Hi, the dealers who sell our teaching kits keep asking for something that shows parallel kinematics and that people want to play with. I'd like a ready-built desktop Stewart platform robot: a base, six legs, and a head that moves in all six freedoms. It should notice a hand up to half a metre in front of it, and have a thumb joystick on top of the head to steer it. Think 100 a year.

Sitting, it should be under 180 mm tall and fit in a 200 mm circle, and weigh under 350 g. The head should look 20 degrees either way, bow 12 degrees and 15 mm toward whoever is in front, and stretch up 40 mm, each in half a second. It carries 100 g on the head, and takes a 10 N click on the stick. Steering with the thumb mustn't tip it over. Children will grab the head, so that mustn't break anything, and a dealer should be able to swap a broken leg in ten minutes with hand tools. Classrooms reach 30 °C. It runs from a USB-C charger at 9 V and 27 W, and pulling the plug is the off switch. Our lessons use a Nano-format controller board: 43.2 x 17.8 mm, two rows of 15 pins at 2.54 mm, rows 15.24 mm apart, 6 to 21 V. Keep it in view, removable, with its own USB socket reachable.

Parts should stay under 130 euros a robot. We're a small 3D-printing workshop: there's no money for tooling, and one person does all the assembly.

---

The thumb on top is the hard part of this brief. A light robot with a joystick on its head wants to fall over, and a 10 N click is more than three times its own weight. The payload is mild beside that. So I size the legs for the click and the stance for the sideways push, then see what the rest costs.

**Six arms that are also feet**

A Stewart platform can have six legs that change length, or six rods of fixed length moved by cranks. Small screw actuators run at some 20 mm/s, so a 40 mm stretch takes two seconds against the half second asked, and six of them would eat the 130 euros. I take six metal-geared micro servos of the MG90S kind, each swinging an arm that pushes a rod. They stall at 0.18 N m, I rate them at 0.1 N m, and they turn at 600 degrees/s unloaded.

The base is a hexagon with three long and three short faces. Two servos sit side by side in each short face, 15 mm apart, with arms pointing away from each other. Their shafts leave the wall only 14.5 mm above the base's underside. On 3 mm feet, each arm's rounded tip then reaches the desk when the arm points 16 degrees below level, so the arms become outriggers.

The arm is 53.5 mm long to the centre of its tip, and the tips sweep a circle of 167 mm. Filling the 200 mm circle would take arms of about 73 mm. Neighbouring tips of two pairs would then be 8 mm apart between centres, and they are 12 mm across. Nor would it stand better: with the base raised off its feet, as it is under a thumb, the nearest edge of the footprint joins the two tips of one pair, 50 mm from the axis whatever the arm's length.

The rods are 101.5 mm from ball to pin. At rest they lean 31 degrees, the pins lie 97.5 mm above the base's underside, and the cap tops out at 3 + 97.5 + 53 = 154 mm. Rods of about 125 mm would use the full 180 mm, but a higher cap tips more easily. With 280 g, or 2.75 N, the tipping push on the tips alone is 2.75 × 50 / 154 = 0.9 N. At 180 mm it is under 0.8 N, and I expect the stick to need about 0.65 N. I keep the shorter rods.

That only works with all tips down. In a full stretch the robot stands on its feet alone, with the cap at 199 mm. Feet under the base itself would put the nearest line between them 27.5 mm from the axis, and 2.75 × 27.5 / 199 = 0.38 N would tip it. So while a thumb is on the stick, the tips stay on the desk and the base rises and leans between them. Gestures start only when the stick is let go, and the tips come down at its first few degrees. A thumb can still land in mid-stretch, before they arrive. It can also land in a bow, with only two tips down and the cap at 167 mm. With feet under the base, the nearest edge would then be about 31 mm from the centre of mass, and 2.75 × 31 / 167 = 0.5 N would be enough.

To hold the stick's push in a stretch, the line between the feet must be at least 0.65 × 199 / 2.75 = 47 mm from the axis. So the floor has six toes with a foot under the end of each, 62 mm out. Three pass under the arms' hubs, and three end just inside the tips of neighbouring pairs. The nearest line is then 62 × cos 30° = 53.7 mm from the axis. It takes 2.75 × 53.7 / 199 = 0.74 N to tip the robot in a stretch, and 2.75 × 53.7 / 167 = 0.88 N in a bow. The toes add 5 g, which these sums leave out. To lean 6 degrees with its feet off the desk, the base needs 3 + 62 × sin 6° = 9.5 mm under it, so it rises to 10 mm.

A click at rest goes down the rods, through the tips and into the desk. During a gesture the servos must hold it: 10 N / 6 × 51 mm to the ball = 0.085 N m with the arms level. With the rods' lean I estimate about 0.1 N m, right at the rating but well under stall. The head with its 100 g weighs about 1.8 N, or 0.015 N m a servo if shared evenly. In a bow it isn't, and I estimate 0.06 N m.

**A head that comes off in the hand**

Ordinary ball links would pass every grab on to the servo gears. Instead each arm carries an 8 mm steel ball, and each rod ends in a printed cup with a 5 × 4 mm magnet 0.15 mm off the ball. I expect 4 to 5 N of pull. The ball leans 25 degrees toward the hub, which keeps the rod within about 36 degrees of the ball's axis between rest and full stretch. Standing square to the arm, it would see 44 degrees at rest.

At the top I don't want a second magnet, or the rods scatter when the head is pulled. A model-aircraft clevis pins each rod to a brass post, and the post turns in a 3 × 8 × 3 bearing in the platform. Pin and swivel make a universal joint, and the rods stay with the head. One narrow bearing also takes the tilting moment on the post, so some shake at the pins is the price of a thin platform. The rods are 5 × 4 mm carbon tube, at 0.85 g each.

The servos carry the head, so I spend little there. The platform and the head's floor are open in the middle, with two bearers left under the joystick's front pillars. The joystick stands on that floor, so the head shell carries only the 100 g payload and can be 1.4 mm thick. A stock ultrasonic module gives the eyes, its crystal shows as a mouth, and the face leans back 20 degrees so that it looks up at a hand.

**Printing, and what is not printed**

There are eight different plastic parts. Even at 2,000 euros a mould, that is 160 euros a robot over the first year, so they are filament prints in PLA. The base shell prints with its top on the bed, its screw bosses sloping out of the wall. The arms lie on their inner faces. The sleeves stand cup up, in fine layers, because the ball runs on that surface. Bearing seats can't be left as printed: they are milled to 7.96 mm for a light press. The posts are turned brass, since a printed stud with a 1.8 mm neck would snap as its nut is tightened.

PLA softens not far above 50 °C, and the servos heat the base. The controller holds their total mean power under 2.5 W, which I estimate warms the base by 14 to 18 K. Six wells in the floor let air in, and it leaves under the controller.

**Nine volts in, two wires up**

Six stalled servos draw 6 × 0.7 A × 5 V = 21 W. With 1 W for the head and 0.5 W for the controller, that leaves 4.5 W of the 27 W for converter losses. The lesson board takes the 9 V directly, through a diode. It stands in sockets on top of the base, in the open, with its USB socket to the rear and the power inlet below. A 5 V converter feeds the servos, each through its own 0.2 ohm shunt. A stalled servo shows 0.7 × 0.2 = 140 mV against 80 mV at most in motion, and the rail goes off after half a second over 110 mV. A second converter keeps the head awake. Converters and shunts aren't drawn on the base board yet, and their room has to be shown.

Joystick and range signals would need a bundle of seven wires or more, dragging on the head. A small radio controller in the head cuts this to two power wires, tied to a bar at each end so that only the free loop bends.

**Putting it together**

All leads are plugged into the base board on the bench. Its tongue slides onto a sill in the rear wall, the board swings up, and two screws hold it. The servos go in from inside and are screwed from outside into nuts behind their tabs. Then come floor, feet, controller and arms. The spline gives steps of 360 / 21 = 17 degrees, and the controller trims the rest. The head is built with its rods and set on the six balls.

An arm comes off with one screw, and a rod with its clevis. A servo is a bench job: its plug sits under the board, among the others. Since it is part of the leg, its lead needs a second plug that parts with only the floor off; room for six has to be found, and they add cost.

**Against the brief**

- Sitting height: met, 154 mm. Circle: met, 167 mm. Mass: met by estimate, 285 g.
- Movement: met. Looking 25 degrees, bowing 15 degrees and 20 mm forward, and stretching 45 mm take the arms from −16 to at most about +32 degrees, inside their limit of +50.
- Half a second: to be tested. The stretch is 48 degrees of arm, 0.08 s unloaded.
- 100 g payload: met by estimate, 0.06 N m against the rated 0.1 N m. 10 N click: met at rest; during a gesture it reaches the servos' rating, to be tested.
- Tipping under the thumb: to be tested. The margin is thin: 0.74 N in a full stretch, and with the base leaning after the stick I estimate 0.79 N, against the 0.65 N that the stick needs. A push during a gesture will rock it, and a harder one than the stick needs can tip it over. Against that the base needs ballast, for which the mass limit leaves 65 g.
- Hand at half a metre: not shown. The module is rated for 2 cm to 4 m, but within some 15 degrees of its axis, and a hand level with the eyes is 20 degrees below it. The face must lean back less, since the head can't bow while it watches with the servos off.
- Grabbed head: to be tested, but not as drawn. The magnets' 5 N at 51 mm puts 0.26 N m on servos that stall at 0.18, so the pull must come down or the gears be shown to bear it. The lead, tied at both ends, needs a plug in its loop that parts. Magnets are dangerous if swallowed, so the sleeves must keep them in through EN 71-1's tests. Ten-minute leg swap: to be tested for an arm or a rod, not met for a servo.
- 30 °C: to be tested. Hard play could reach 30 + 18 = 48 °C inside, so rests lengthen from 40 °C and the servos stay off above 45 °C. To play on, the base must be printed in a plastic that takes more heat, such as PETG.
- Supply: open until converters are chosen that reach 22.5 / 27 = 83%. Controller board: met, on two 15-pin sockets 15.24 mm apart. Pulling the plug stops it, but there is no brake, so the head sinks until the tips lie on the desk.
- 130 euros: not costed; the parts list must be priced before release. Stock servos and modules, and prints without moulds, serve it.
- 100 a year by one person: not known until the assembly of a first robot is timed.

One more limit: an arm some 35 degrees away from the others brings the linkage near a singular pose and can stall a servo. The controller therefore works from a wanted head pose, never from single arms.

**Buried plugs**

The model that follows still has them. They hold up its release, since dealers do the repairs.

design.py (build123d, millimetres) builds the pieces and their assembly, and ends with product, the parts list, where each made piece names the folder of its shop programs. Its other words: bodies: what moves as one, the first standing still; joins: how the copies of a body hold; joints: a tree, each at 0 in the pose drawn; loops: pins that close a linkage; cables: drawn only; order: each copy with the way it comes from, and how far; show: about six seconds of the product at work; yearly: how many are made in a year; spec: the ratings, loads, sizes and flows of such a product; drives: what moves each axis; tools: tool points with their payload. Part 1 of 2:

FILE: design.py
"""A desktop Stewart platform robot, standing on the tips of its arms."""

from functools import cache
from math import acos, asin, atan2, cos, degrees, hypot, radians, sin, sqrt, tan

from build123d import *


# ---- Mechanism
PAIRS = (-30, 90, 210)  # azimuths of the short faces, each with two servos
SIDES = (-90, 30, 150)  # azimuths of the long faces
SERVO_TILT = 15
SERVO_PITCH = 15
SHAFT_R, SHAFT_Z = 35.3, 14.5  # where a shaft leaves the wall
ARM_LENGTH = 53.5  # shaft to the centre of the bulb
ROD_LENGTH = 101.5  # ball centre to clevis pin
POST_X, POST_Y = 20, 23  # the two posts on a long side of the platform
STANCE_ROLL, STANCE_PITCH, STANCE_HEIGHT = -4, 5.2, 16
LEFT_TIP_LIFT = 1.1
ARM_LOW, ARM_HIGH = -60, 50  # the controller's limits, from level; higher, the rods stand too nearly parallel for the magnets
FOLLOW_HEIGHT, FOLLOW_LEAN = 10, 6  # how high the base stands and how far it leans while it follows the joystick
LOOK, BOW_SHIFT, BOW_LEAN, STRETCH = 25, 20, 15, 45  # the head's gestures

# ---- Base; z = 0 is the underside of its floor
BASE_SEAM, BASE_TOP = 3.5, 41.5
BASE_SIDE, BASE_SIDE_SLOPE = 28, 8  # apothem of the long faces at the top
BASE_ROUND, BASE_WALL = 4.5, 2
FLOOR_CHAMFER, FLOOR_SKIN = 1.2, 1.7
SEAM_BREAK = 0.3
LIP_W, LIP_H, LIP_PLAY = 1.2, 1.4, 0.25  # locating lips
FLOOR_SCREW_R, FLOOR_BOSS_D, FLOOR_BOSS_H = 29, 8, 7
INSERT_D, INSERT_L = 4, 4  # M3 heat-set insert
M3_CLEAR, M25_CLEAR, M2_CLEAR, PILOT_D = 3.4, 2.8, 2.4, 1.75
FOOT_R, FOOT_D, FOOT_H, TOE_W = 62, 8, 3, 9  # each foot sits under the end of a toe of the floor
BOARD_SCREWS = [(-15, -8.3), (15, -8.3)]
BOARD_BOSS_D = 6.4
BOARD_RESTS, BOARD_REST_D, BOARD_REST_GAP = [(-12.5, 20), (12.5, 20)], 4, 0.2  # they stop the board from lifting off its sill
WELL, WELL_R = (9, 10), 22  # a well in the floor under each servo's lead, open to the air
USB_MOUTH, SILL_PLAY = 29.4, 0.3  # USB-C power inlet at the rear, on a tongue of the board that lies on the wall
SLOT_L, SLOT_W, SLOT_SWING = 39.1, 3.1, 0.4  # slots for the controller's sockets, longer at the front for the board to swing up

# ---- MG90S servo; z = 0 is the outside of the wall, +y the motor end
SERVO_W, SERVO_L, SERVO_MID = 12.2, 22.8, 5.5
SERVO_BACK, SERVO_FACE, SERVO_BOSS, SPLINE_END = -22, 2, 6.2, 9.7
TAB_T, TAB_SPAN, TAB_HOLES = 2.5, 32.2, 28
TAB_HOLE_D, TAB_SLIT, TAB_SCREW_D, TAB_SCREW_L = 2.7, 1, 2.5, 8  # the slit 2 mm holes are drilled out for through screws
TAB_NUT_W, TAB_NUT_H = 5, 1.6  # DIN 562 square nut, which the end of the case keeps from turning
LEAD_EXIT, LEAD_T, LEAD_W = SERVO_BACK + 3, 1.2, 3.6  # the flat lead leaves the end face by the output
LEAD_BEND = 3.2 * LEAD_T
GEAR_BOSS_D, IDLER_BOSS_D, IDLER_Y, PINION_Y = 11.8, 5.6, 6.3, 12.7
SPLINE_D, SPLINE_ROOT, SPLINE_TEETH = 4.8, 4.4, 21
OUTPUT_ROOT = 1.5  # the output gear runs in the case top from here
WINDOW_PLAY, WINDOW_LEAD_IN = 0.2, 0.6
HORN_HUB_D, HORN_H, HORN_REACH, HORN_BLADE, HORN_ROOT_W, HORN_TIP_W = 7, 4.1, 13, 1.5, 5.6, 3.8  # stock horn
HORN_PLAY = 0.1

# ---- Arm; z = 0 is its inner face
ARM_BACK = 6.6  # off the wall
HUB_R, HUB_T, HUB_EDGE = 6.9, 6.7, 0.9
BULB_R, BULB_Z = 6, 5
# along the arm, half its height, its inner face, its outer face, the radius of its edges
ARM_ROWS = [(0, HUB_R, -0.5, HUB_T, HUB_EDGE), (5, 6.45, -0.5, HUB_T, HUB_EDGE), (10, 5.75, -0.5, HUB_T, 1), (15, 5.05, -0.2, 6.8, 1.15), (20, 4.4, 0.45, 6.9, 1.35), (25, 3.9, 0.95, 7, 1.6),
            (30, 3.5, 1.25, 7.1, 1.9), (35, 3.25, 1.4, 7.3, 2.25), (39, 3.25, 1.4, 7.6, 2.65), (42.5, 3.5, 1.3, 8.1, 3.1), (45.5, 4.05, 0.9, 8.9, 3.75), (48, 4.85, 0.15, 9.8, 4.6),
            (50, 5.5, -0.5, 10.5, 5.3), (52, 5.9, -0.9, 10.9, 5.75), (ARM_LENGTH, BULB_R, BULB_Z - BULB_R, BULB_Z + BULB_R, 5.85)]
ARM_SCREW_D, ARM_SCREW_SEAT = 4.8, 5
ARM_SCREW_THREAD, ARM_SCREW_L = 2, 6
BALL_D, BALL_LEAN, BALL_RISE = 8, 25, 7.5  # the ball leans toward the hub
DISH_FLOOR, DISH_RIM = 3.7, 4.3
BALL_SEAT_D, BALL_SEAT_H = 4.6, 0.5
BALL_FLAT, BALL_TAPPED, BALL_SCREW_SEAT = 3.8, 5, 1  # the ball is tapped M2, and screwed on from under the bulb

# ---- Rod; z = 0 is the ball's centre
SLEEVE_D, SLEEVE_TOP_D, SLEEVE_FROM, SLEEVE_TO = 8, 7.3, 2.4, 13.5
CUP_PLAY = 0.05
MAGNET_D, MAGNET_H, MAGNET_EDGE, MAGNET_FROM = 5, 4, 0.15, 4.15
TUBE_D, TUBE_BORE, GLUE_PLAY = 5, 4, 0.3  # printed bores come out 0.1 to 0.2 small
FORK_L, FORK_W, FORK_GAP, FORK_EYE_R, FORK_ROOT_W = 16, 3.7, 2.6, 2.3, 3.6
FORK_STRAIGHT, FORK_ROOT_GAP, FORK_ROOT_ROUND = 4, 1.4, 0.9  # below the tongue the leaves close in and roll into the shank
SHANK_D, SHANK_L = 3.9, 7
PIN_D, PIN_L, PIN_DIMPLE = 1.5, 4.6, 0.4
TUBE_FROM, TUBE_TO = MAGNET_FROM + MAGNET_H, ROD_LENGTH - FORK_L

# ---- Head; z = 0 is the plane of the clevis pins
PLATFORM_FROM, PLATFORM_TO, PLATFORM_R, PLATFORM_CHAMFER = 5.5, 10.5, 5, 0.8
OPENING, OPENING_REAR, BEARER_W = 22, 8, 7.6  # platform and head floor are open in the middle, to spare the servos the weight
BEARING_BORE, BEARING_D, BEARING_W, INNER_RING_D = 3, 8, 3, 4.3  # MR83ZZ
SEAT_D, SEAT_SHOULDER = BEARING_D - 0.04, 0.9  # a light press; shoulder and head floor keep the ring
POST_D, POST_END, TONGUE_T, TONGUE_TOP, EYE_HOLE = 4, -2.5, 2.2, 3, 1.6
POST_SHOULDER = PLATFORM_TO - BEARING_W
KNURL_TEETH, KNURL_DEPTH = 24, 0.08
POST_THREAD, POST_PITCH, RELIEF_D, RELIEF_W = 2.5, 0.45, 1.8, 0.9  # M2.5 stud
SPIGOT_D, SPIGOT_TOP, POST_TOP, POST_CHAMFER = BEARING_BORE - 0.02, PLATFORM_TO - RELIEF_W, PLATFORM_TO + 2.7, 0.2
NUT_FLATS, NUT_ROOM_D, NUT_ROOM_H = 5, 6.6, 3
HEAD_SEAM, HEAD_TOP, HEAD_ROUND, HEAD_WALL = 14.5, 36.3, 4, 1.4  # three beads: the shell is a cover, and the joystick stands on the floor
# the hexagon inside the edge rounds: height, apothem of the long faces, of the short faces
HEAD_CORE = [(PLATFORM_TO - 0.5, 23.4, 29.5), (17.9, 28.1, 31.9), (HEAD_TOP - HEAD_ROUND, 22.9, 29.4)]
HEAD_LAND = HEAD_SEAM + 0.8  # up to here the shell is upright inside, for the lip
HEAD_SCREW_R, HEAD_BOSS_D, HEAD_SCREW_SEAT = 30, 5.6, 7.7
TRAY, TRAY_SKIN = 24, 1.4  # the room in the head's floor
EYE_PITCH, EYE_Y, EYE_Z, FACE_SLOPE = 26, -29.5, 25.9, 20
CAN_D, CAN_MOUTH, CAN_PROUD, EYE_D = 16, 13.2, 8, 16.4  # HC-SR04 range module
RANGE_L, RANGE_W, RANGE_DEPTH = 45, 20, 4.4
PAD_X, PAD_Y, PAD, RIB_BACK = 17, -4.5, (3.4, 6, 2), -20.8  # 3 mm foam, drawn as squeezed
MOUTH_DROP, MOUTH_L, MOUTH_W, MOUTH_BREAK = 7.3, 11.2, 4.7, 0.5
RANGE_PADS_Y, STICK_PADS_Y = 7.8, 18.5  # both modules come without pin headers; their leads are soldered into the holes
CORE_D, CORE_PROUD, RIBBON_T, JOINT_ROOM = 0.8, 1, 1, (12, 3.4, 1.8)
PIVOT_Z, DOME_R, DOME_PLAY, STEM_D, HAT_D, HAT_FROM, HAT_TOP = 31.3, 13.2, 0.5, 10.2, 20, 47.6, 53
STICK_BOARD_Z, STICK_BOARD, STICK_BOARD_Y = 21.5, (26, 34), 4  # KY-023 joystick module
STICK_SCREWS = [(-10, -10), (10, -10), (-10, 17), (10, 17)]
PILLAR_D, STICK_TILT = 5, 23

# ---- Boards and plugs
PCB_T, GRID = 1.6, 2.54
NANO_L, NANO_W, NANO_Y, NANO_ROWS, NANO_PINS = 43.2, 17.8, 1.6, 15.24, 15  # Arduino Nano outline
SOCKET_H, SOCKET_PROUD, SPACER_H, HEADER_PIN = 5.7, 1.9, 2.5, 0.64
BASE_BOARD_TOP = BASE_TOP + SOCKET_PROUD - SOCKET_H
BASE_BOARD_Z = BASE_BOARD_TOP - PCB_T
NANO_Z = BASE_TOP + SOCKET_PROUD + SPACER_H
BASE_BOARD, USB_TAB_W, USB_TAB_END, USB_HALF = (24.6, 22.5), 13, USB_MOUTH - 0.3, 3.4
PH_PITCH, PH_L, PH_H, PH_FLOOR, PH_MATED, PH_FRONT, PH_BACK = 2, 7.9, 6, 1.5, 8, 1.7, 2.8  # JST PH, three ways
PH_PIN, PH_HOLE, PH_TAIL = 0.5, 0.75, 0.8  # the tails are clipped
SERVO_SOCKET_X, SERVO_SOCKET_Y = 4.5, 21.8  # two behind each long face, each beside its own servo
XH_PITCH, XH_H, XH_FLOOR, XH_MATED, XH_FRONT, XH_BACK = 2.5, 7, 2, 9.8, 2.35, 3.4  # JST XH
XH_SIDE_MOUTH, XH_SIDE_AXIS = 9.2, 3.75
LEAD_SOCKET_Y, LEAD_OPENING_Y, WIRE_D = 8, -11, 1.6
TIE_W, TIE_T, TIE_HEAD, TIE_PLAY = 1.8, 0.8, (3, 3, 2.4), 0.6  # a cable tie binds each end of the head lead to a bar
TIE_BAR_W, TIE_BAR_T = 2 * WIRE_D, BASE_WALL
HEAD_BOARD_Z, HEAD_BOARD = 13.9, 23.4
HEAD_BOARD_SCREWS = [(x, y) for x in (-16.5, 16.5) for y in (-13, 13)]
MINI_L, MINI_W, MINI_Y, MINI_PINS = 22.5, 18, 3.5, 8  # ESP32-C3 SuperMini
MINI_USB_X, USB_WAY_W = -12.4, 13  # the way for a USB-C plug, with the head shell off
POWER_SOCKET_Y, RANGE_SOCKET_X, STICK_SOCKET_Y, PLUG_WINDOW = 18, 18.5, -17.5, (10, 8.4)

UP = (Align.CENTER, Align.CENTER, Align.MIN)
DOWN = (Align.CENTER, Align.CENTER, Align.MAX)


def polar(radius, azimuth):
    return radius * cos(radians(azimuth)), radius * sin(radians(azimuth))


def corners(side, pair):
    """A hexagon with three long faces at the apothem side and three short ones at pair."""
    x = (pair - side / 2) / cos(radians(30))
    return [tuple(Vector(s * x, -side).rotate(Axis.Z, a + 90))[:2] for a in SIDES for s in (-1, 1)]


def hexagon(side, pair, radius=0, z=0):
    with BuildSketch() as sketch:
        Polygon(*corners(side, pair), align=None)
        if radius:
            fillet(sketch.vertices(), radius)
    return Pos(0, 0, z) * sketch.sketch


@cache
def skin(rows, radius):
    """A tapered hexagonal body with every edge rounded."""
    with BuildPart() as body:
        loft([hexagon(side, pair, z=z) for z, side, pair in rows], ruled=True)
        offset(amount=radius, kind=Kind.ARC)
    return body.part


def base_core(z):
    side = BASE_SIDE + (BASE_TOP - z) * tan(radians(BASE_SIDE_SLOPE)) - BASE_ROUND / cos(radians(BASE_SIDE_SLOPE))
    pair = SHAFT_R + (SHAFT_Z - z) * tan(radians(SERVO_TILT)) - BASE_ROUND / cos(radians(SERVO_TILT))
    return z, side, pair


def base_skin(inset=0):
    return skin((base_core(-BASE_ROUND), base_core(BASE_TOP - BASE_ROUND)), BASE_ROUND - inset)


def head_skin(inset=0):
    return skin(tuple(HEAD_CORE), HEAD_ROUND - inset)


def outline(body, z):
    return section(body, Plane.XY.offset(z), mode=Mode.PRIVATE)


# Leg k: the azimuth of its pair, and the way its arm points as seen from outside.
LEGS = [(azimuth, hand) for azimuth in PAIRS for hand in (-1, 1)]
SERVOS = [Rot(0, 0, a + 90) * Pos(hand * SERVO_PITCH / 2, -SHAFT_R, SHAFT_Z) * Rot(90 - SERVO_TILT, 0, 0) for a, hand in LEGS]
TABS = [Pos(0, SERVO_MID + s * TAB_HOLES / 2) for s in (1, -1)]
POSTS = [Vector(-hand * POST_X, -POST_Y).rotate(Axis.Z, a + 90 + hand * 60) for a, hand in LEGS]
FLOOR_SCREWS = [polar(FLOOR_SCREW_R, a) for a in SIDES]
FEET = [Vector(*polar(FOOT_R, a)) for a in PAIRS + SIDES]
HEAD_SCREWS = [polar(HEAD_SCREW_R, a) for a in PAIRS]
FACE = Pos(0, EYE_Y, EYE_Z) * Rot(90 - FACE_SLOPE, 0, 0)
EYES = [(-EYE_PITCH / 2, 0), (EYE_PITCH / 2, 0)]
PADS = [FACE * Pos(s * PAD_X, PAD_Y, -RANGE_DEPTH - PCB_T - PAD[2]) for s in (-1, 1)]
NANO_HOLES = [(s * NANO_ROWS / 2, (k - (NANO_PINS - 1) / 2) * GRID) for s in (-1, 1) for k in range(NANO_PINS)]
SERVO_SOCKETS = [Rot(0, 0, a + 90 + hand * 60) * Pos(-hand * SERVO_SOCKET_X, -SERVO_SOCKET_Y) * Rot(0, 180, 0) * Rot(0, 0, 180) for a, hand in LEGS]
PH_PINS = [(k * PH_PITCH, 0) for k in (-1, 0, 1)]
USB_AT = Pos(0, USB_MOUTH - USB_HALF) * Rot(0, 0, 180)
USB_LEGS = [(s * 4.32, y) for s in (-1, 1) for y in (3, -0.8)]
POWER_SOCKET = Pos(0, POWER_SOCKET_Y) * Rot(180, 0, 0)
RANGE_SOCKET = Pos(RANGE_SOCKET_X, 0, PCB_T) * Rot(0, 0, -90)
STICK_SOCKET = Pos(0, STICK_SOCKET_Y, PCB_T)
# The lead runs along y over the face of a tie bar, z = 0.
BASE_TIE = Pos(-1.5, LEAD_OPENING_Y - 2.5, BASE_TOP)
HEAD_TIE = Pos(-8, OPENING_REAR + TIE_BAR_W / 2, PLATFORM_FROM) * Rot(180, 0, 0) * Rot(0, 0, 90)


def ball_seat(hand):
    """The bulb's centre, with z toward the ball."""
    return Pos(hand * ARM_LENGTH, 0, BULB_Z) * Rot(0, 0, hand * BALL_LEAN) * Rot(-90, 0, 0)


def xh_pins(ways):
    return [((k - (ways - 1) / 2) * XH_PITCH, 0) for k in range(ways)]


def tie_way():
    """The room for a cable tie's strap: down both sides of its bar, and across behind it."""
    with BuildPart() as way:
        Box(TIE_BAR_W + 2 * (TIE_T + TIE_PLAY), TIE_W + TIE_PLAY, PLATFORM_TO - PLATFORM_FROM, align=DOWN)
        Box(TIE_BAR_W, TIE_W + TIE_PLAY, TIE_BAR_T, align=DOWN, mode=Mode.SUBTRACT)
    return way.part


# ---------------------------------------------------------------- printed pieces
@cache
def make_base_shell():
    strap = BASE_TIE * tie_way()
    with BuildPart() as bosses:
        # bosses for the floor screws run out into the wall
        for azimuth in SIDES:
            with BuildSketch(Plane.XY.offset(BASE_SEAM).rotated((0, 0, azimuth))) as foot:
                with Locations((FLOOR_SCREW_R + FLOOR_BOSS_D / 2, 0)):
                    SlotCenterToCenter(FLOOR_BOSS_D, FLOOR_BOSS_D)
            extrude(foot.sketch, FLOOR_BOSS_H + 2 * FLOOR_BOSS_D)
            with Locations(Rot(0, 0, azimuth) * Pos(FLOOR_SCREW_R - FLOOR_BOSS_D / 2, 0, BASE_SEAM + FLOOR_BOSS_H) * Rot(0, -55, 0)):
                Box(50, FLOOR_BOSS_D + 1, 12, align=UP, mode=Mode.SUBTRACT)
        # spacers of the base board
        with Locations(*[(x, y, BASE_BOARD_TOP) for x, y in BOARD_SCREWS]):
            Cylinder(BOARD_BOSS_D / 2, BASE_TOP - BASE_BOARD_TOP, align=UP)
        with Locations(*[(x, y, BASE_BOARD_TOP + BOARD_REST_GAP) for x, y in BOARD_RESTS]):
            Cylinder(BOARD_REST_D / 2, BASE_TOP - BASE_BOARD_TOP, align=UP)
        add(base_skin(BASE_WALL / 2), mode=Mode.INTERSECT)
    with BuildPart() as shell:
        add(base_skin())
        split(bisect_by=Plane.XY.offset(BASE_SEAM))
        chamfer(shell.faces().sort_by(Axis.Z)[0].edges(), SEAM_BREAK)
        add(base_skin(BASE_WALL), mode=Mode.SUBTRACT)
        add(bosses.part)
        # windows and tab holes to the MG90S case
        with Locations(*[servo * Pos(0, SERVO_MID, 1) for servo in SERVOS]):
            Box(SERVO_W + 2 * WINDOW_PLAY, SERVO_L + 2 * WINDOW_PLAY, BASE_WALL + 2, align=DOWN, mode=Mode.SUBTRACT)
        with BuildSketch(*[Plane(servo * Pos(0, SERVO_MID, -BASE_WALL) * Rot(90, 0, 0)) for servo in SERVOS]):
            Trapezoid(SERVO_W + 2 * (WINDOW_PLAY + WINDOW_LEAD_IN), WINDOW_LEAD_IN, 45, align=(Align.CENTER, Align.MIN))
        extrude(amount=SERVO_L / 2 + WINDOW_PLAY, both=True, mode=Mode.SUBTRACT)
        with Locations(*[servo * tab for servo in SERVOS for tab in TABS]):
            Cylinder(M25_CLEAR / 2, 2 * BASE_WALL + 1, mode=Mode.SUBTRACT)
        # slots for the controller's sockets, and the way out for the head lead and for warm air
        with BuildSketch(Plane.XY.offset(BASE_TOP)):
            with Locations(*[(s * NANO_ROWS / 2, NANO_Y - SLOT_SWING / 2) for s in (-1, 1)]):
                Rectangle(SLOT_W, SLOT_L + SLOT_SWING)
            with Locations((0, LEAD_OPENING_Y)):
                Rectangle(NANO_ROWS, NANO_Y + SLOT_L / 2 - LEAD_OPENING_Y, align=(Align.CENTER, Align.MIN))
        extrude(amount=-BASE_WALL - 0.5, mode=Mode.SUBTRACT)
        # tie bar of the head lead, under the controller
        add(strap, mode=Mode.SUBTRACT)
        with Locations(*[(x, y, BASE_TOP) for x, y in BOARD_SCREWS]):
            Cylinder(M3_CLEAR / 2, BASE_TOP - BASE_BOARD_TOP, align=DOWN, mode=Mode.SUBTRACT)
        with Locations(*[(x, y, BASE_SEAM) for x, y in FLOOR_SCREWS]):
            Cylinder(INSERT_D / 2, INSERT_L + 1.5, align=UP, mode=Mode.SUBTRACT)
        # notch for the inlet; its sill carries the board's tongue, against the push of the controller and of a USB lead
        with Locations((0, NANO_Y + SLOT_L / 2 - 1, BASE_BOARD_Z)):
            Box(USB_TAB_W + 2 * SILL_PLAY, 15, BASE_TOP - BASE_BOARD_Z, align=(Align.CENTER, Align.MIN, Align.MIN), mode=Mode.SUBTRACT)
    return shell.part


@cache
def make_base_floor():
    room = outline(base_skin(BASE_WALL + LIP_PLAY), BASE_SEAM + LIP_H)
    tray = outline(base_skin(BASE_WALL + LIP_PLAY + LIP_W), BASE_SEAM + LIP_H)
    with BuildPart() as floor:
        extrude(outline(base_skin(SEAM_BREAK / 2), BASE_SEAM), BASE_SEAM, dir=(0, 0, -1))
        chamfer(floor.faces().sort_by(Axis.Z)[0].edges(), FLOOR_CHAMFER)
        # six toes for the feet, under the arms' hubs and between the tips of neighbouring pairs
        with BuildSketch():
            with PolarLocations(FOOT_R / 2, 6, PAIRS[0]):
                SlotCenterToCenter(FOOT_R, TOE_W)
        extrude(amount=BASE_SEAM)
        extrude(room, LIP_H, dir=(0, 0, -1))
        # the tray clears the servos' lower tabs, screws and nuts
        extrude(tray, BASE_SEAM + LIP_H - FLOOR_SKIN, dir=(0, 0, -1), mode=Mode.SUBTRACT)
        with Locations(*[servo * Pos(0, SERVO_MID, -BASE_WALL - TAB_T / 2) for servo in SERVOS]):
            Box(SERVO_PITCH + 4, TAB_SPAN + 0.8, TAB_T + 1.6, mode=Mode.SUBTRACT)
        # each servo's lead turns in a well, which also lets cool air in
        with BuildSketch():
            with Locations(*[Rot(0, 0, a + 90) * Pos(hand * SERVO_PITCH / 2, -WELL_R) for a, hand in LEGS]):
                RectangleRounded(*WELL, 2)
        extrude(amount=BASE_SEAM, mode=Mode.SUBTRACT)
        with Locations(*[(x, y, BASE_SEAM) for x, y in FLOOR_SCREWS]):
            Cylinder(FLOOR_BOSS_D / 2, BASE_SEAM - FLOOR_CHAMFER, align=DOWN)
            Cylinder(M3_CLEAR / 2, BASE_SEAM, align=DOWN, mode=Mode.SUBTRACT)
        with Locations(*[Rot(0, 0, a) * Pos(FLOOR_SCREW_R, 0, BASE_SEAM) for a in SIDES]):
            Box(2 * FLOOR_BOSS_D, FLOOR_BOSS_D + 1, LIP_H, align=UP, mode=Mode.SUBTRACT)
    return floor.part


def horn_outline(play):
    with BuildSketch() as sketch:
        Circle(HORN_HUB_D / 2 + play)
        with Locations((HORN_REACH, 0)):
            Circle(HORN_TIP_W / 2 + play)
        root, tip = HORN_ROOT_W / 2 + play, HORN_TIP_W / 2 + play
        Polygon((0, -root), (HORN_REACH, -tip), (HORN_REACH, tip), (0, root), align=None)
    return sketch.sketch


def arm_section(x, half, inner, outer, edge):
    with BuildSketch(Plane.YZ.offset(x)) as sketch:
        with Locations((0, (inner + outer) / 2)):
            RectangleRounded(2 * half, outer - inner, edge)
    return sketch.sketch


@cache
def make_right_arm():
    sections = [arm_section(*row) for row in ARM_ROWS]
    hub, bulb = (split(s, Plane.XZ, keep=keep, mode=Mode.PRIVATE) for s, keep in ((sections[0], Keep.BOTTOM), (sections[-1], Keep.TOP)))
    with BuildPart() as arm:
        loft(sections)
        revolve(hub, Axis.Z, 180)
        revolve(bulb, Axis((ARM_LENGTH, 0, 0), (0, 0, 1)), 180)
        split(bisect_by=Plane.XY)
        # the dish, and in it the seat that centres the ball
        with Locations(ball_seat(1) * Pos(0, 0, DISH_RIM)):
            Cone(BALL_SEAT_D / 2, BULB_R + 0.5, DISH_RIM - DISH_FLOOR, align=DOWN, mode=Mode.SUBTRACT)
            Cylinder(BULB_R + 0.5, BULB_R, align=UP, mode=Mode.SUBTRACT)
        with Locations(ball_seat(1) * Pos(0, 0, DISH_FLOOR + BALL_SEAT_H)):
            Cone(BALL_SEAT_D / 2 + 2 * BALL_SEAT_H, BALL_SEAT_D / 2, 2 * BALL_SEAT_H, align=DOWN)
        with Locations(ball_seat(1) * Pos(0, 0, BALL_RISE)):
            Sphere(BALL_D / 2, mode=Mode.SUBTRACT)
        # the ball's screw lies sunk in the underside of the bulb
        with Locations(ball_seat(1) * Pos(0, 0, -BALL_RISE) * Rot(180, 0, 0)):
            CounterBoreHole(M2_CLEAR / 2, ARM_SCREW_D / 2, BALL_RISE + BALL_SCREW_SEAT, 2 * BALL_RISE)
        # the pocket that the horn drives
        extrude(horn_outline(HORN_PLAY), HORN_H, mode=Mode.SUBTRACT)
        Cone(HORN_HUB_D / 2 + HORN_PLAY + 0.4, HORN_HUB_D / 2 + HORN_PLAY, 0.4, align=UP, mode=Mode.SUBTRACT)
        with Locations((0, 0, HUB_T + 0.1)):
            CounterBoreHole(M2_CLEAR / 2, ARM_SCREW_D / 2, HUB_T + 0.1 - ARM_SCREW_SEAT, HUB_T)
    return arm.part


@cache
def make_left_arm():
    right = make_right_arm()
    with BuildPart() as arm:
        add(mirror(right, Plane.YZ, mode=Mode.PRIVATE))
    return arm.part


@cache
def make_sleeve():
    bore = (TUBE_D + GLUE_PLAY) / 2
    seat = MAGNET_FROM + MAGNET_EDGE - MAGNET_D / 2  # the magnet's edge rests on a 45 degree cone
    with BuildPart() as sleeve:
        with BuildSketch(Plane.XZ):
            Polygon((SLEEVE_FROM - seat, SLEEVE_FROM), (SLEEVE_D / 2 - 0.3, SLEEVE_FROM), (SLEEVE_D / 2, SLEEVE_FROM + 0.3), (SLEEVE_TOP_D / 2, SLEEVE_TO - 0.4), (SLEEVE_TOP_D / 2 - 0.25, SLEEVE_TO),
                    (bore + 0.3, SLEEVE_TO), (bore, SLEEVE_TO - 0.3), (bore, seat + bore), align=None)
            Circle(BALL_D / 2 + CUP_PLAY, mode=Mode.SUBTRACT)
        revolve(axis=Axis.Z)
    return sleeve.part


def plug_window():
    with BuildSketch() as sketch:
        with Locations((0, POWER_SOCKET_Y + (XH_BACK - XH_FRONT) / 2)):
            RectangleRounded(*PLUG_WINDOW, 1)
    return sketch.sketch


def head_opening():
    """A bearer runs out from each front pillar of the joystick, under a screw of the head board, into the rim."""
    with BuildSketch() as sketch:
        Polygon(*corners(OPENING, OPENING), align=None)
        with Locations((0, OPENING_REAR)):
            Rectangle(80, 40, align=(Align.CENTER, Align.MIN), mode=Mode.SUBTRACT)
        for pillar, board_screw in zip(STICK_SCREWS[:2], HEAD_BOARD_SCREWS[::2]):
            with BuildLine(mode=Mode.PRIVATE) as middle:
                Line(pillar, 2 * Vector(board_screw) - Vector(pillar))
            SlotArc(middle.wire(), BEARER_W, mode=Mode.SUBTRACT)
        fillet([v for v in sketch.vertices() if hypot(v.X, v.Y) >= OPENING], 2)
    return sketch.sketch


@cache
def make_platform():
    opening, strap = head_opening(), HEAD_TIE * tie_way()
    pair = POSTS[0].dot(Vector(*polar(1, PAIRS[0])))
    with BuildPart() as platform:
        extrude(hexagon(POST_Y + PLATFORM_R, pair + PLATFORM_R, PLATFORM_R, PLATFORM_FROM), PLATFORM_TO - PLATFORM_FROM)
        chamfer(platform.faces().sort_by(Axis.Z)[0].edges(), PLATFORM_CHAMFER)
        # MR83 seats; the shoulders touch the outer rings only
        with Locations(*[(p.X, p.Y, PLATFORM_TO) for p in POSTS]):
            CounterBoreHole(BEARING_D / 2 - SEAT_SHOULDER, SEAT_D / 2, BEARING_W, PLATFORM_TO - PLATFORM_FROM)
            Cone(SEAT_D / 2, SEAT_D / 2 + 0.3, 0.3, align=DOWN, mode=Mode.SUBTRACT)
        with Locations(*[Pos(x, y, PLATFORM_FROM) * Rot(180, 0, 0) for x, y in HEAD_SCREWS]):
            CounterBoreHole(M2_CLEAR / 2 + 0.1, 2.3, HEAD_SCREW_SEAT - PLATFORM_FROM, PLATFORM_TO - PLATFORM_FROM)
        # the head board's screws pass through the head floor and form their thread here
        with Locations(*[(x, y, PLATFORM_TO) for x, y in HEAD_BOARD_SCREWS]):
            Cylinder(PILOT_D / 2, PLATFORM_TO, align=DOWN, mode=Mode.SUBTRACT)
        extrude(plug_window(), PLATFORM_TO, mode=Mode.SUBTRACT)
        extrude(opening, PLATFORM_TO, dir=(0, 0, 1), mode=Mode.SUBTRACT)
        # tie bar of the head lead, at the edge of the opening
        add(strap, mode=Mode.SUBTRACT)
    return platform.part


def usb_plug_way():
    with BuildSketch() as sketch:
        with Locations((MINI_USB_X, MINI_Y)):
            Rectangle(30, USB_WAY_W, align=(Align.MAX, Align.CENTER))
    return sketch.sketch


def range_room(play, depth):
    """The range module's board with play round it, from its front face inward."""
    with BuildPart() as room:
        with BuildSketch(FACE * Pos(0, 0, -RANGE_DEPTH)):
            RectangleRounded(RANGE_L + 2 * play, RANGE_W + 2 * play, 1.5 + play)
        extrude(amount=-depth)
    return room.part


@cache
def make_head_floor():
    room, inside = (outline(head_skin(HEAD_WALL + LIP_PLAY + w), HEAD_LAND) for w in (0, LIP_W))
    board_room, window, opening, usb_way = range_room(0.4, PCB_T + 0.4), plug_window(), head_opening(), usb_plug_way()
    rim = outline(head_skin(SEAM_BREAK), HEAD_SEAM)
    foot, top = ((PADS[0] * Pos(0, y)).position for y in (-PAD[1], PAD[1] / 2 + 0.5))
    tray_z = PLATFORM_TO + TRAY_SKIN
    with BuildPart() as floor:
        add(head_skin())
        extrude(rim, HEAD_SEAM - PLATFORM_TO, dir=(0, 0, -1), mode=Mode.INTERSECT)
        # the lip stops short of the range module, the shell's bosses and the USB plug's way
        with BuildSketch(Plane.XY.offset(HEAD_SEAM)):
            add(Pos(0, 0, -HEAD_LAND) * (room - inside))
            with Locations((0, -POST_Y)):
                Rectangle(80, 20, align=(Align.CENTER, Align.MAX), mode=Mode.SUBTRACT)
            with Locations(*HEAD_SCREWS):
                Circle(HEAD_BOSS_D / 2 + 2, mode=Mode.SUBTRACT)
            add(usb_way, mode=Mode.SUBTRACT)
        extrude(amount=LIP_H)
        extrude(hexagon(TRAY, TRAY, 3, tray_z), HEAD_SEAM, mode=Mode.SUBTRACT)
        # two ribs carry the foam pads that press the range module into the eye holes
        with BuildSketch(Plane.YZ.offset(-PAD_X), Plane.YZ.offset(PAD_X)):
            Polygon((foot.Y, foot.Z), (RIB_BACK, foot.Z), (RIB_BACK, top.Z), (top.Y, top.Z), align=None)
        extrude(amount=PAD[0] / 2, both=True)
        add(board_room, mode=Mode.SUBTRACT)
        # pillars of the joystick and bosses of the head board
        with Locations(*[(x, y, tray_z) for x, y in STICK_SCREWS]):
            Cone(PILLAR_D / 2 + 1.2, PILLAR_D / 2, 1.2, align=UP)
            Cylinder(PILLAR_D / 2, STICK_BOARD_Z - tray_z, align=UP)
        with Locations(*[(x, y, STICK_BOARD_Z) for x, y in STICK_SCREWS]):
            Cylinder(PILOT_D / 2, 8.8, align=DOWN, mode=Mode.SUBTRACT)
        with Locations(*[(x, y, HEAD_BOARD_Z) for x, y in HEAD_BOARD_SCREWS]):
            Cylinder(HEAD_BOSS_D / 2, HEAD_BOARD_Z - tray_z, align=DOWN)
            Cylinder(M2_CLEAR / 2 + 0.1, HEAD_BOARD_Z, align=DOWN, mode=Mode.SUBTRACT)
        # the floor holds the bearings' outer rings down and clears the post nuts
        with Locations(*[(p.X, p.Y, PLATFORM_TO) for p in POSTS]):
            Cylinder(NUT_ROOM_D / 2, NUT_ROOM_H, align=UP, mode=Mode.SUBTRACT)
        with Locations(*HEAD_SCREWS):
            Cylinder(M2_CLEAR / 2 + 0.1, HEAD_SEAM, align=UP, mode=Mode.SUBTRACT)
        extrude(window, HEAD_SEAM, mode=Mode.SUBTRACT)
        extrude(opening, HEAD_SEAM, dir=(0, 0, 1), mode=Mode.SUBTRACT)
    return floor.part


@cache
def make_head_shell():
    board_room, land = range_room(0.25, 4), outline(head_skin(HEAD_WALL + 0.02), HEAD_LAND)
    with BuildPart() as inside:
        # the range module seats on a thicker face wall
        with Locations(FACE):
            Box(RANGE_L + 8, 2 * RANGE_W, RANGE_DEPTH, align=DOWN)
        with Locations(*[Rot(0, 0, a) * Pos(HEAD_SCREW_R, 0, HEAD_SEAM) for a in PAIRS]):
            Cylinder(HEAD_BOSS_D / 2, HEAD_TOP - HEAD_SEAM, align=UP)
            Box(HEAD_BOSS_D, HEAD_BOSS_D - 1, HEAD_TOP - HEAD_SEAM, align=(Align.MIN, Align.CENTER, Align.MIN))
        add(head_skin(HEAD_WALL / 2), mode=Mode.INTERSECT)
        split(bisect_by=Plane.XY.offset(HEAD_SEAM))
    with BuildPart() as shell:
        add(head_skin())
        split(bisect_by=Plane.XY.offset(HEAD_SEAM))
        chamfer(shell.faces().sort_by(Axis.Z)[0].edges(), SEAM_BREAK)
        add(head_skin(HEAD_WALL), mode=Mode.SUBTRACT)
        extrude(land, HEAD_LAND - HEAD_SEAM, dir=(0, 0, -1), mode=Mode.SUBTRACT)
        add(inside.part)
        add(board_room, mode=Mode.SUBTRACT)
        # eyes and mouth to the HC-SR04's cans and crystal
        with BuildSketch(FACE * Pos(0, 0, 2)):
            with Locations(*EYES):
                Circle(EYE_D / 2)
            with Locations((0, -MOUTH_DROP)):
                SlotOverall(MOUTH_L, MOUTH_W)
        extrude(amount=-RANGE_DEPTH - 2.5, mode=Mode.SUBTRACT)
        lips = [Plane(FACE * Pos(0, -MOUTH_DROP, z)) for z in (-MOUTH_BREAK, MOUTH_BREAK)]
        for lip, more in zip(lips, (0, 4 * MOUTH_BREAK)):
            with BuildSketch(lip):
                SlotOverall(MOUTH_L + more, MOUTH_W + more)
        loft(mode=Mode.SUBTRACT)
        # room for the solder joints of the range module's lead
        with Locations(FACE * Pos(0, RANGE_PADS_Y, -RANGE_DEPTH - 1)):
            Box(*JOINT_ROOM[:2], JOINT_ROOM[2] + 1, align=UP, mode=Mode.SUBTRACT)
        with Locations((0, 0, PIVOT_Z)):
            Sphere(DOME_R + DOME_PLAY, mode=Mode.SUBTRACT)
        with Locations(*[(x, y, HEAD_SEAM) for x, y in HEAD_SCREWS]):
            Cylinder(PILOT_D / 2, 8, align=UP, mode=Mode.SUBTRACT)
    return shell.part


# ---------------------------------------------------------------- turned piece and boards
@cache
def make_eye_post():
    r, s, t, c = POST_D / 2, SPIGOT_D / 2, POST_THREAD / 2, POST_CHAMFER
    with BuildPart() as post:
        with BuildSketch(Plane.XZ):
            Polygon((0, POST_END), (r, POST_END), (r, POST_SHOULDER), (s, POST_SHOULDER), (s, SPIGOT_TOP - c), (s - c, SPIGOT_TOP), (RELIEF_D / 2, SPIGOT_TOP),
                    (RELIEF_D / 2, PLATFORM_TO), (t, PLATFORM_TO), (t, POST_TOP - c), (t - c, POST_TOP), (0, POST_TOP), align=None)
        revolve(axis=Axis.Z)
        # straight knurl, by which the post is held while its nut is tightened
        with Locations((0, 0, TONGUE_TOP)):
            with PolarLocations(r, KNURL_TEETH):
                Box(KNURL_DEPTH * 1.4, KNURL_DEPTH * 1.4, POST_SHOULDER - TONGUE_TOP - 0.5, rotation=(0, 0, 45), align=UP, mode=Mode.SUBTRACT)
        # the tongue between the clevis leaves, and its eye
        with Locations(*[(side * (TONGUE_T + POST_D) / 2, 0, TONGUE_TOP) for side in (-1, 1)]):
            Box(POST_D, POST_D, TONGUE_TOP - POST_END, align=DOWN, mode=Mode.SUBTRACT)
        Cylinder(EYE_HOLE / 2, POST_D, rotation=(0, 90, 0), mode=Mode.SUBTRACT)
    return post.part


def base_board_outline():
    with BuildSketch() as sketch:
        Polygon(*corners(*BASE_BOARD), align=None)
        Rectangle(USB_TAB_W, USB_TAB_END, align=(Align.CENTER, Align.MIN))
        fillet(sketch.vertices(), 1.5)
    return sketch.sketch


@cache
def make_base_board():
    shape = base_board_outline()
    with BuildPart() as board:
        with BuildSketch():
            add(shape)
            with Locations(*BOARD_SCREWS):
                Circle(1.6, mode=Mode.SUBTRACT)
            with Locations(*[(x, y + NANO_Y) for x, y in NANO_HOLES], *[(x, LEAD_SOCKET_Y) for x, _ in xh_pins(2)]):
                Circle(0.5, mode=Mode.SUBTRACT)
            with Locations(*[(socket * Pos(*pin)).position for socket in SERVO_SOCKETS for pin in PH_PINS]):
                Circle(PH_HOLE / 2, mode=Mode.SUBTRACT)
            with Locations(*[(USB_AT * Pos(x, y)).position for x, y in USB_LEGS]):
                SlotOverall(1.2, 0.6, rotation=90, mode=Mode.SUBTRACT)
        extrude(amount=PCB_T)
    return board.part


def head_board_outline():
    usb_way = usb_plug_way()
    with BuildSketch() as sketch:
        Polygon(*corners(HEAD_BOARD, HEAD_BOARD), align=None)
        add(usb_way, mode=Mode.SUBTRACT)
        fillet(sketch.vertices(), 1)
        with Locations(*STICK_SCREWS):
            Circle(PILLAR_D / 2 + 0.5, mode=Mode.SUBTRACT)
    return sketch.sketch


@cache
def make_head_board():
    shape = head_board_outline()
    pins = [(at * Pos(*pin)).position for at, ways in ((POWER_SOCKET, 2), (RANGE_SOCKET, 4), (STICK_SOCKET, 5)) for pin in xh_pins(ways)]
    with BuildPart() as board:
        with BuildSketch():
            add(shape)
            with Locations(*HEAD_BOARD_SCREWS):
                Circle(1.35, mode=Mode.SUBTRACT)
            with Locations(*[(p.X, p.Y) for p in pins]):
                Circle(0.5, mode=Mode.SUBTRACT)
        extrude(amount=PCB_T)
    return board.part


# ---------------------------------------------------------------- bought: drives and joints
@cache
def make_servo_case():
    with BuildPart() as case:
        with BuildSketch(Plane.XY.offset(SERVO_BACK)):
            with Locations((0, SERVO_MID)):
                RectangleRounded(SERVO_W, SERVO_L, 0.6)
        extrude(amount=SERVO_FACE - SERVO_BACK)
        chamfer(case.edges().filter_by(Axis.Z, reverse=True), 0.4)
        with BuildSketch(Plane.XY.offset(-BASE_WALL)):
            with Locations((0, SERVO_MID)):
                RectangleRounded(SERVO_W - 0.2, TAB_SPAN, 1)
            with Locations(*TABS):
                Circle(TAB_HOLE_D / 2, mode=Mode.SUBTRACT)
            with Locations(*[(0, SERVO_MID + s * TAB_SPAN / 2) for s in (-1, 1)]):
                Rectangle(TAB_SLIT, TAB_SPAN - TAB_HOLES, mode=Mode.SUBTRACT)
        extrude(amount=-TAB_T)
        # the towers of the output gear and the idler, and the panel over the motor pinion
        with BuildSketch(Plane.XY.offset(SERVO_FACE - 0.5)):
            Circle(GEAR_BOSS_D / 2 - 0.1)
            with Locations((0, IDLER_Y / 2)):
                SlotCenterToCenter(IDLER_Y, IDLER_BOSS_D, rotation=90)
        extrude(amount=SERVO_BOSS - SERVO_FACE + 0.5)
        fillet(case.faces().sort_by(Axis.Z)[-1].edges(), 0.6)
        with Locations((0, IDLER_Y, SERVO_BOSS)):
            Cylinder(IDLER_BOSS_D / 2 - 0.9, 0.4)  # the cap over the gears' pin
        with Locations((0, PINION_Y, SERVO_FACE)):
            Box(SERVO_W - 2.4, 6, 0.3)
            Cylinder(1.5, 0.8, mode=Mode.SUBTRACT)
            Cone(1, 0.5, 0.8)
        with Locations((0, SERVO_MID - SERVO_L / 2, LEAD_EXIT)):
            Box(LEAD_W + 0.2, 1, LEAD_T + 0.2, mode=Mode.SUBTRACT)  # the lead's notch
        with Locations((0, 0, OUTPUT_ROOT)):
            Cylinder(SPLINE_D / 2 + 0.03, SERVO_BOSS, align=UP, mode=Mode.SUBTRACT)
        with Locations((0, 0, OUTPUT_ROOT)):
            Cylinder(4.55, 3, align=UP, mode=Mode.SUBTRACT)
    return case.part


def spline():
    with BuildSketch() as sketch:
        Polygon(*[polar((SPLINE_ROOT if k % 2 else SPLINE_D) / 2, 180 * k / SPLINE_TEETH) for k in range(2 * SPLINE_TEETH)], align=None)
    return sketch.sketch


@cache
def make_servo_output():
    teeth = Pos(0, 0, SPLINE_END) * spline()
    with BuildPart() as output:
        with Locations((0, 0, OUTPUT_ROOT + 0.05)):
            Cylinder(4.5, 2.9, align=UP)
            Cylinder(SPLINE_D / 2, SERVO_BOSS - OUTPUT_ROOT + 0.15, align=UP)
        extrude(teeth, SERVO_BOSS - SPLINE_END)
        with Locations((0, 0, SPLINE_END)):
            Cylinder(1, 5.5, align=DOWN, mode=Mode.SUBTRACT)
    return output.part


@cache
def make_horn():
    blade, teeth = Pos(0, 0, HORN_H) * horn_outline(0), spline()
    with BuildPart() as horn:
        Cylinder(HORN_HUB_D / 2, HORN_H, align=UP)
        extrude(blade, -HORN_BLADE)
        extrude(teeth, SPLINE_END - ARM_BACK, mode=Mode.SUBTRACT)
        Cylinder(M2_CLEAR / 2, HORN_H, align=UP, mode=Mode.SUBTRACT)
        with Locations(*[(x, 0) for x in range(5, HORN_REACH + 1, 2)]):
            Cylinder(0.5, HORN_H, align=UP, mode=Mode.SUBTRACT)
    return horn.part


@cache
def make_ball():
    with BuildPart() as ball:
        Sphere(BALL_D / 2)
        split(bisect_by=Plane.XY.offset(-BALL_FLAT))
        with Locations((0, 0, -BALL_FLAT)):
            Cylinder(ARM_SCREW_THREAD / 2, BALL_TAPPED, align=UP, mode=Mode.SUBTRACT)
    return ball.part


@cache
def make_tube():
    with BuildPart() as tube:
        with BuildSketch():
            Circle(TUBE_D / 2)
            Circle(TUBE_BORE / 2, mode=Mode.SUBTRACT)
        extrude(amount=TUBE_TO - TUBE_FROM)
    return tube.part


def fork_outline(half, root_half, root):
    side = [(root_half, root), (half, -FORK_STRAIGHT), (half, FORK_EYE_R + 1)]
    return side + [(-x, z) for x, z in reversed(side)]

@cache
def make_clevis_pin():
    with BuildPart() as pin:
        Cylinder(PIN_D / 2, PIN_L, rotation=(0, 90, 0))
        fillet(pin.edges().filter_by(GeomType.CIRCLE), 0.25)
        # the hollow ends, as riveted
        with Locations(*[Pos(s * PIN_L / 2) * Rot(0, s * 90, 0) for s in (-1, 1)]):
            Cone(PIN_DIMPLE / 4, PIN_DIMPLE, PIN_DIMPLE, align=DOWN, mode=Mode.SUBTRACT)
    return pin.part


@cache
def make_clevis():
    """The origin is the middle of the pin, which lies along x."""
    with BuildPart() as clevis:
        with BuildSketch(Plane.YZ):
            Circle(FORK_EYE_R)
            Polygon((-FORK_EYE_R, 0), (-FORK_ROOT_W / 2, -FORK_L), (FORK_ROOT_W / 2, -FORK_L), (FORK_EYE_R, 0), align=None)
            Circle(PIN_D / 2, mode=Mode.SUBTRACT)
        extrude(amount=FORK_W / 2, both=True)
        with BuildSketch(Plane.XZ):
            Polygon(*fork_outline(FORK_W / 2, FORK_ROOT_GAP / 2 + (FORK_W - FORK_GAP), -FORK_L), align=None)
        extrude(amount=FORK_EYE_R + 1, both=True, mode=Mode.INTERSECT)
        fillet(clevis.faces().sort_by(Axis.Z)[0].edges(), FORK_ROOT_ROUND)
        with Locations((0, 0, -FORK_L + FORK_ROOT_ROUND)):
            Cone(SHANK_D / 2, FORK_ROOT_W / 2 - 0.3, FORK_ROOT_ROUND, align=DOWN)
        with Locations((0, 0, -FORK_L)):
            Cylinder(SHANK_D / 2, SHANK_L, align=DOWN)
        with BuildSketch(Plane.XZ) as gap:
            Polygon(*fork_outline(FORK_GAP / 2, FORK_ROOT_GAP / 2, -FORK_L + 0.5), align=None)
            fillet(gap.vertices().group_by(Axis.Y)[0], FORK_ROOT_GAP / 2 - 0.1)
        extrude(amount=FORK_EYE_R + 1, both=True, mode=Mode.SUBTRACT)
        with Locations((0, 0, -FORK_L + 1.5)):
            Cylinder(1, SHANK_L + 1.5, align=DOWN, mode=Mode.SUBTRACT)
    return clevis.part


@cache
def make_bearing_outer():
    with BuildPart() as ring:
        Cylinder(BEARING_D / 2, BEARING_W, align=UP)
        chamfer(ring.edges().filter_by(GeomType.CIRCLE), 0.15)
        with Locations((0, 0, 0), (0, 0, BEARING_W)):
            Cylinder(BEARING_D / 2 - 0.7, 0.4, mode=Mode.SUBTRACT)
        Cylinder(INNER_RING_D / 2 + 0.02, BEARING_W, align=UP, mode=Mode.SUBTRACT)
        with Locations((0, 0, BEARING_W / 2)):
            Cylinder(INNER_RING_D / 2 + 0.62, 1.24, mode=Mode.SUBTRACT)
    return ring.part


@cache
def make_bearing_inner():
    with BuildPart() as ring:
        Cylinder(INNER_RING_D / 2, BEARING_W, align=UP)
        with Locations((0, 0, BEARING_W / 2)):
            Cylinder(INNER_RING_D / 2 + 0.6, 1.2)  # the row of balls
        Cylinder(BEARING_BORE / 2, BEARING_W, align=UP, mode=Mode.SUBTRACT)
        chamfer(ring.edges().filter_by(GeomType.CIRCLE).sort_by(SortBy.RADIUS)[:2], 0.15)
    return ring.part


# ---------------------------------------------------------------- bought: modules and plugs
@cache
def make_controller():
    with BuildPart() as module:
        Box(NANO_W, NANO_L, PCB_T, align=UP)
        with Locations((-NANO_ROWS / 2, 0), (NANO_ROWS / 2, 0)):
            with GridLocations(0, GRID, 1, NANO_PINS):
                Box(GRID - 0.1, GRID - 0.3, SPACER_H, align=DOWN)
            Box(GRID - 0.6, (NANO_PINS - 1) * GRID, SPACER_H, align=DOWN)
        with Locations((0, 0, PCB_T)):
            with Locations((0, -8)):
                Box(7, 7, 0.9, rotation=(0, 0, 45), align=UP)  # ESP32-S3
            for x, y, w, l, h in ((-4, -1, 2, 1.6, 0.6), (-2.4, 3.5, 5, 4, 0.8), (0, 9.5, 4, 3, 1.8), (3.6, 2, 2.5, 2, 1.1), (-4.4, 10, 1.6, 3, 0.9), (4.4, 8, 1.6, 3, 0.9),
                                  (-4.6, -13.5, 1, 2, 0.5), (4.6, -13.5, 1, 2, 0.5), (-2.6, -14.5, 0.6, 1, 0.4), (3.8, -2, 1, 2, 0.5)):
                with Locations((x, y)):
                    Box(w, l, h, align=UP)  # crystal, flash, reset button, regulator and passives
        with Locations(*NANO_HOLES):
            Cylinder(HEADER_PIN / 2, 8, mode=Mode.SUBTRACT)
        with GridLocations(NANO_ROWS, NANO_L - GRID, 2, 2):
            Cylinder(0.8, PCB_T, align=UP, mode=Mode.SUBTRACT)
    return module.part


@cache
def make_controller_pin():
    with BuildPart() as pin:
        with Locations((0, 0, PCB_T)):
            Cone(0.9, HEADER_PIN / 2, 1.2, align=UP)
            Cylinder(HEADER_PIN / 2, PCB_T + SPACER_H + SOCKET_H - 1, align=DOWN)
    return pin.part


@cache
def make_antenna():
    with BuildPart() as antenna:
        Box(7, 2.6, 1.1, align=UP)
    return antenna.part


def usb_c(legs):
    """A USB-C receptacle on z = 0, its 8.34 x 2.56 mouth toward -y."""
    with BuildPart() as socket:
        with BuildSketch(Plane.XZ.offset(USB_HALF)):
            with Locations((0, 1.6)):
                RectangleRounded(8.94, 3.2, 1.3)
        extrude(amount=-2 * USB_HALF)
        with BuildSketch(Plane.XZ.offset(USB_HALF)):
            with Locations((0, 1.6)):
                RectangleRounded(8.34, 2.56, 1)
                Rectangle(6.69, 0.7, mode=Mode.SUBTRACT)
        extrude(amount=-6.2, mode=Mode.SUBTRACT)
        for x, y in legs:
            with Locations((x, y, 1.5)):
                Box(0.28, 0.7, 2.5, align=DOWN)
    return socket.part


def xh_length(ways):
    return (ways - 1) * XH_PITCH + 3.2


@cache
def make_xh_socket(ways):
    """JST B-XH-A: the pins stand on y = 0, the key slots are in the front wall."""
    with BuildPart() as socket:
        with Locations((0, XH_FRONT)):
            Box(xh_length(ways) + 1.7, XH_FRONT + XH_BACK, XH_H, align=(Align.CENTER, Align.MAX, Align.MIN))
        add(make_xh_plug(ways), mode=Mode.SUBTRACT)
        with Locations(*[(x, y, -3.2) for x, y in xh_pins(ways)]):
            Cylinder(HEADER_PIN / 2, 4, align=UP)
    return socket.part


@cache
def make_xh_plug(ways):
    """JST XHP housing with its two keys, as mated."""
    with BuildPart() as plug:
        with Locations((0, -0.5, XH_FLOOR)):
            Box(xh_length(ways), 4.1, XH_MATED - XH_FLOOR, align=UP)
        with Locations(*[(s * (ways - 1) * XH_PITCH / 2, 1.5, XH_FLOOR + 1) for s in (-1, 1)]):
            Box(0.8, 1.7, XH_MATED - XH_FLOOR - 1, align=UP)
        with Locations((0, -0.5, XH_MATED)):
            Box(xh_length(ways) + 1.6, 4.1, 0.8, align=DOWN)
        with Locations(*[(x, y, XH_FLOOR) for x, y in xh_pins(ways)]):
            Cylinder(HEADER_PIN / 2, 4.5, align=UP, mode=Mode.SUBTRACT)
    return plug.part


XH_SIDE_PLUG = Pos(0, XH_H - XH_SIDE_MOUTH, XH_SIDE_AXIS) * Rot(90, 0, 0)


@cache
def make_lead_socket():
    """JST S2B-XH-A, side entry toward -y."""
    plug = XH_SIDE_PLUG * make_xh_plug(2)
    with BuildPart() as socket:
        with Locations((0, -XH_SIDE_MOUTH)):
            Box(xh_length(2) + 1.7, XH_H, XH_SIDE_AXIS + XH_FRONT, align=(Align.CENTER, Align.MIN, Align.MIN))
        add(plug, mode=Mode.SUBTRACT)
        with Locations(*[(x, 0.4, XH_SIDE_AXIS) for x, _ in xh_pins(2)]):
            Box(0.8, 3, 0.8, align=(Align.CENTER, Align.MAX, Align.CENTER))
        with Locations(*[(x, 0, XH_SIDE_AXIS) for x, _ in xh_pins(2)]):
            Cylinder(HEADER_PIN / 2, XH_SIDE_AXIS + 3.2, align=DOWN)
    return socket.part


@cache
def make_controller_socket():
    with BuildPart() as socket:
        Box(GRID, NANO_PINS * GRID + 0.4, SOCKET_H, align=UP)
        with GridLocations(0, GRID, 1, NANO_PINS):
            Cylinder(HEADER_PIN / 2, 3, align=DOWN)
            with Locations((0, 0, SOCKET_H)):
                Cylinder(HEADER_PIN / 2, SOCKET_H - 0.6, align=DOWN, mode=Mode.SUBTRACT)
    return socket.part


@cache
def make_servo_socket():
    """JST B3B-PH-K: the pins stand on y = 0, the key's window is in the front wall."""
    with BuildPart() as socket:
        with Locations((0, PH_FRONT)):
            Box(PH_L, PH_FRONT + PH_BACK, PH_H, align=(Align.CENTER, Align.MAX, Align.MIN))
        add(servo_plug_housing(), mode=Mode.SUBTRACT)
        with Locations(*[(x, y, -PCB_T - PH_TAIL) for x, y in PH_PINS]):
            Cylinder(PH_PIN / 2, PCB_T + PH_TAIL + PH_H - 1, align=UP)
    return socket.part


@cache
def servo_plug_housing():
    with BuildPart() as housing:
        with Locations((0, (PH_FRONT - PH_BACK) / 2, PH_MATED)):
            Box(PH_L - 1.2, PH_FRONT + PH_BACK - 1.2, PH_MATED - PH_FLOOR, align=DOWN)
            Box(PH_L - 0.1, PH_FRONT + PH_BACK, 1, align=DOWN)
        with Locations((0, PH_FRONT, PH_MATED)):
            Box(PH_PITCH + 1, 1, PH_MATED - PH_FLOOR - 0.5, align=(Align.CENTER, Align.MAX, Align.MAX))
    return housing.part


@cache
def make_servo_plug():
    """JST PHR-3 housing with its key, as mated."""
    with BuildPart() as plug:
        add(servo_plug_housing())
        with Locations(*[(x, y, PH_FLOOR) for x, y in PH_PINS]):
            Cylinder(PH_PIN / 2, PH_H - 1 - PH_FLOOR, align=UP, mode=Mode.SUBTRACT)
        with Locations(*[(x, y, PH_H - 1) for x, y in PH_PINS]):
            Box(1.4, 1.4, PH_MATED, align=UP, mode=Mode.SUBTRACT)  # room for the crimps
    return plug.part


@cache
def make_lead_end(ways):
    """The stripped end of a ribbon lead, its tinned cores through a module's header holes; z = 0 is the board's face."""
    with BuildPart() as end:
        Box((ways - 1) * GRID + 1.2, RIBBON_T + 0.2, 1, align=UP)
        with GridLocations(GRID, 0, ways, 1):
            Cylinder(CORE_D / 2, PCB_T + CORE_PROUD, align=DOWN)
    return end.part


@cache
def make_head_controller():
    """ESP32-C3 SuperMini, soldered flat; USB toward -x, antenna toward +x."""
    with BuildPart() as module:
        Box(MINI_L, MINI_W, 1, align=UP)
        for x, y, l, w, h in ((-9, 0, 7.4, 9, 3.2), (2.5, 0, 5, 5, 0.9), (9.6, 0, 2, 7, 1.1), (-2.8, -3.2, 3, 4, 1.6), (-2.8, 3.2, 3, 4, 1.6)):
            with Locations((x, y, 1)):
                Box(l, w, h, align=UP)
    return module.part


@cache
def make_range_board():
    """HC-SR04, upside down; z = 0 is its front face."""
    with BuildPart() as board:
        with BuildSketch():
            RectangleRounded(RANGE_L, RANGE_W, 1.5)
            with GridLocations(RANGE_L - 4, RANGE_W - 3.6, 2, 2):
                Circle(0.9, mode=Mode.SUBTRACT)
            with Locations((0, RANGE_PADS_Y)):
                with GridLocations(GRID, 0, 4, 1):
                    Circle(0.5, mode=Mode.SUBTRACT)
        extrude(amount=-PCB_T)
        with Locations((-12, -1, -PCB_T), (0, -1, -PCB_T), (12, -1, -PCB_T)):
            Box(4, 8.7, 1.5, align=DOWN)
    return board.part


CAN_H, CAN_FLOOR = RANGE_DEPTH + CAN_PROUD, 6.5


@cache
def make_transducer():
    with BuildPart() as can:
        Cylinder(CAN_D / 2, CAN_H, align=UP)
        fillet(can.faces().sort_by(Axis.Z)[-1].edges(), 0.5)
        with Locations((0, 0, CAN_FLOOR)):
            Cylinder(CAN_MOUTH / 2, CAN_H, align=UP, mode=Mode.SUBTRACT)
            Cylinder(4.7, 1.6, align=UP)  # piezo disc
        with Locations((0, 0, CAN_FLOOR + 1.6)):
            Cone(1.2, 3.5, 1.6, align=UP)  # resonator cone
        with Locations((0, 0, CAN_FLOOR + 2)):
            Cone(0.6, 3.2, 1.2, align=UP, mode=Mode.SUBTRACT)
    return can.part


@cache
def make_mesh():
    pitch, bore = 0.9, CAN_MOUTH / 2 - 0.3
    with BuildPart() as mesh:
        with BuildSketch(Plane.XY.offset(CAN_H - 0.7)):
            with GridLocations(pitch, 0, 14, 1):
                Rectangle(0.16, CAN_D)
            with GridLocations(0, pitch, 1, 14):
                Rectangle(CAN_D, 0.16)
            Circle(bore + 0.1, mode=Mode.INTERSECT)
        extrude(amount=0.2)
        with BuildSketch(Plane.XY.offset(CAN_FLOOR)):
            Circle(CAN_MOUTH / 2)
            Circle(bore, mode=Mode.SUBTRACT)
        extrude(amount=CAN_H - 0.5 - CAN_FLOOR)
        with BuildSketch(Plane.XY.offset(CAN_FLOOR)):
            Circle(CAN_MOUTH / 2)
            Circle(4.8, mode=Mode.SUBTRACT)
        extrude(amount=0.3)
    return mesh.part


@cache
def make_crystal():
    with BuildPart() as crystal:
        with BuildSketch():
            SlotOverall(MOUTH_L - 1, MOUTH_W - 1)
        extrude(amount=RANGE_DEPTH - 0.4)
        fillet(crystal.faces().sort_by(Axis.Z)[-1].edges(), 0.4)
    return crystal.part


GIMBAL, CRADLE, AXLE_D, STICK, STICK_H = 15, (11, 5.6, 4), 2.4, (4, 3), 11
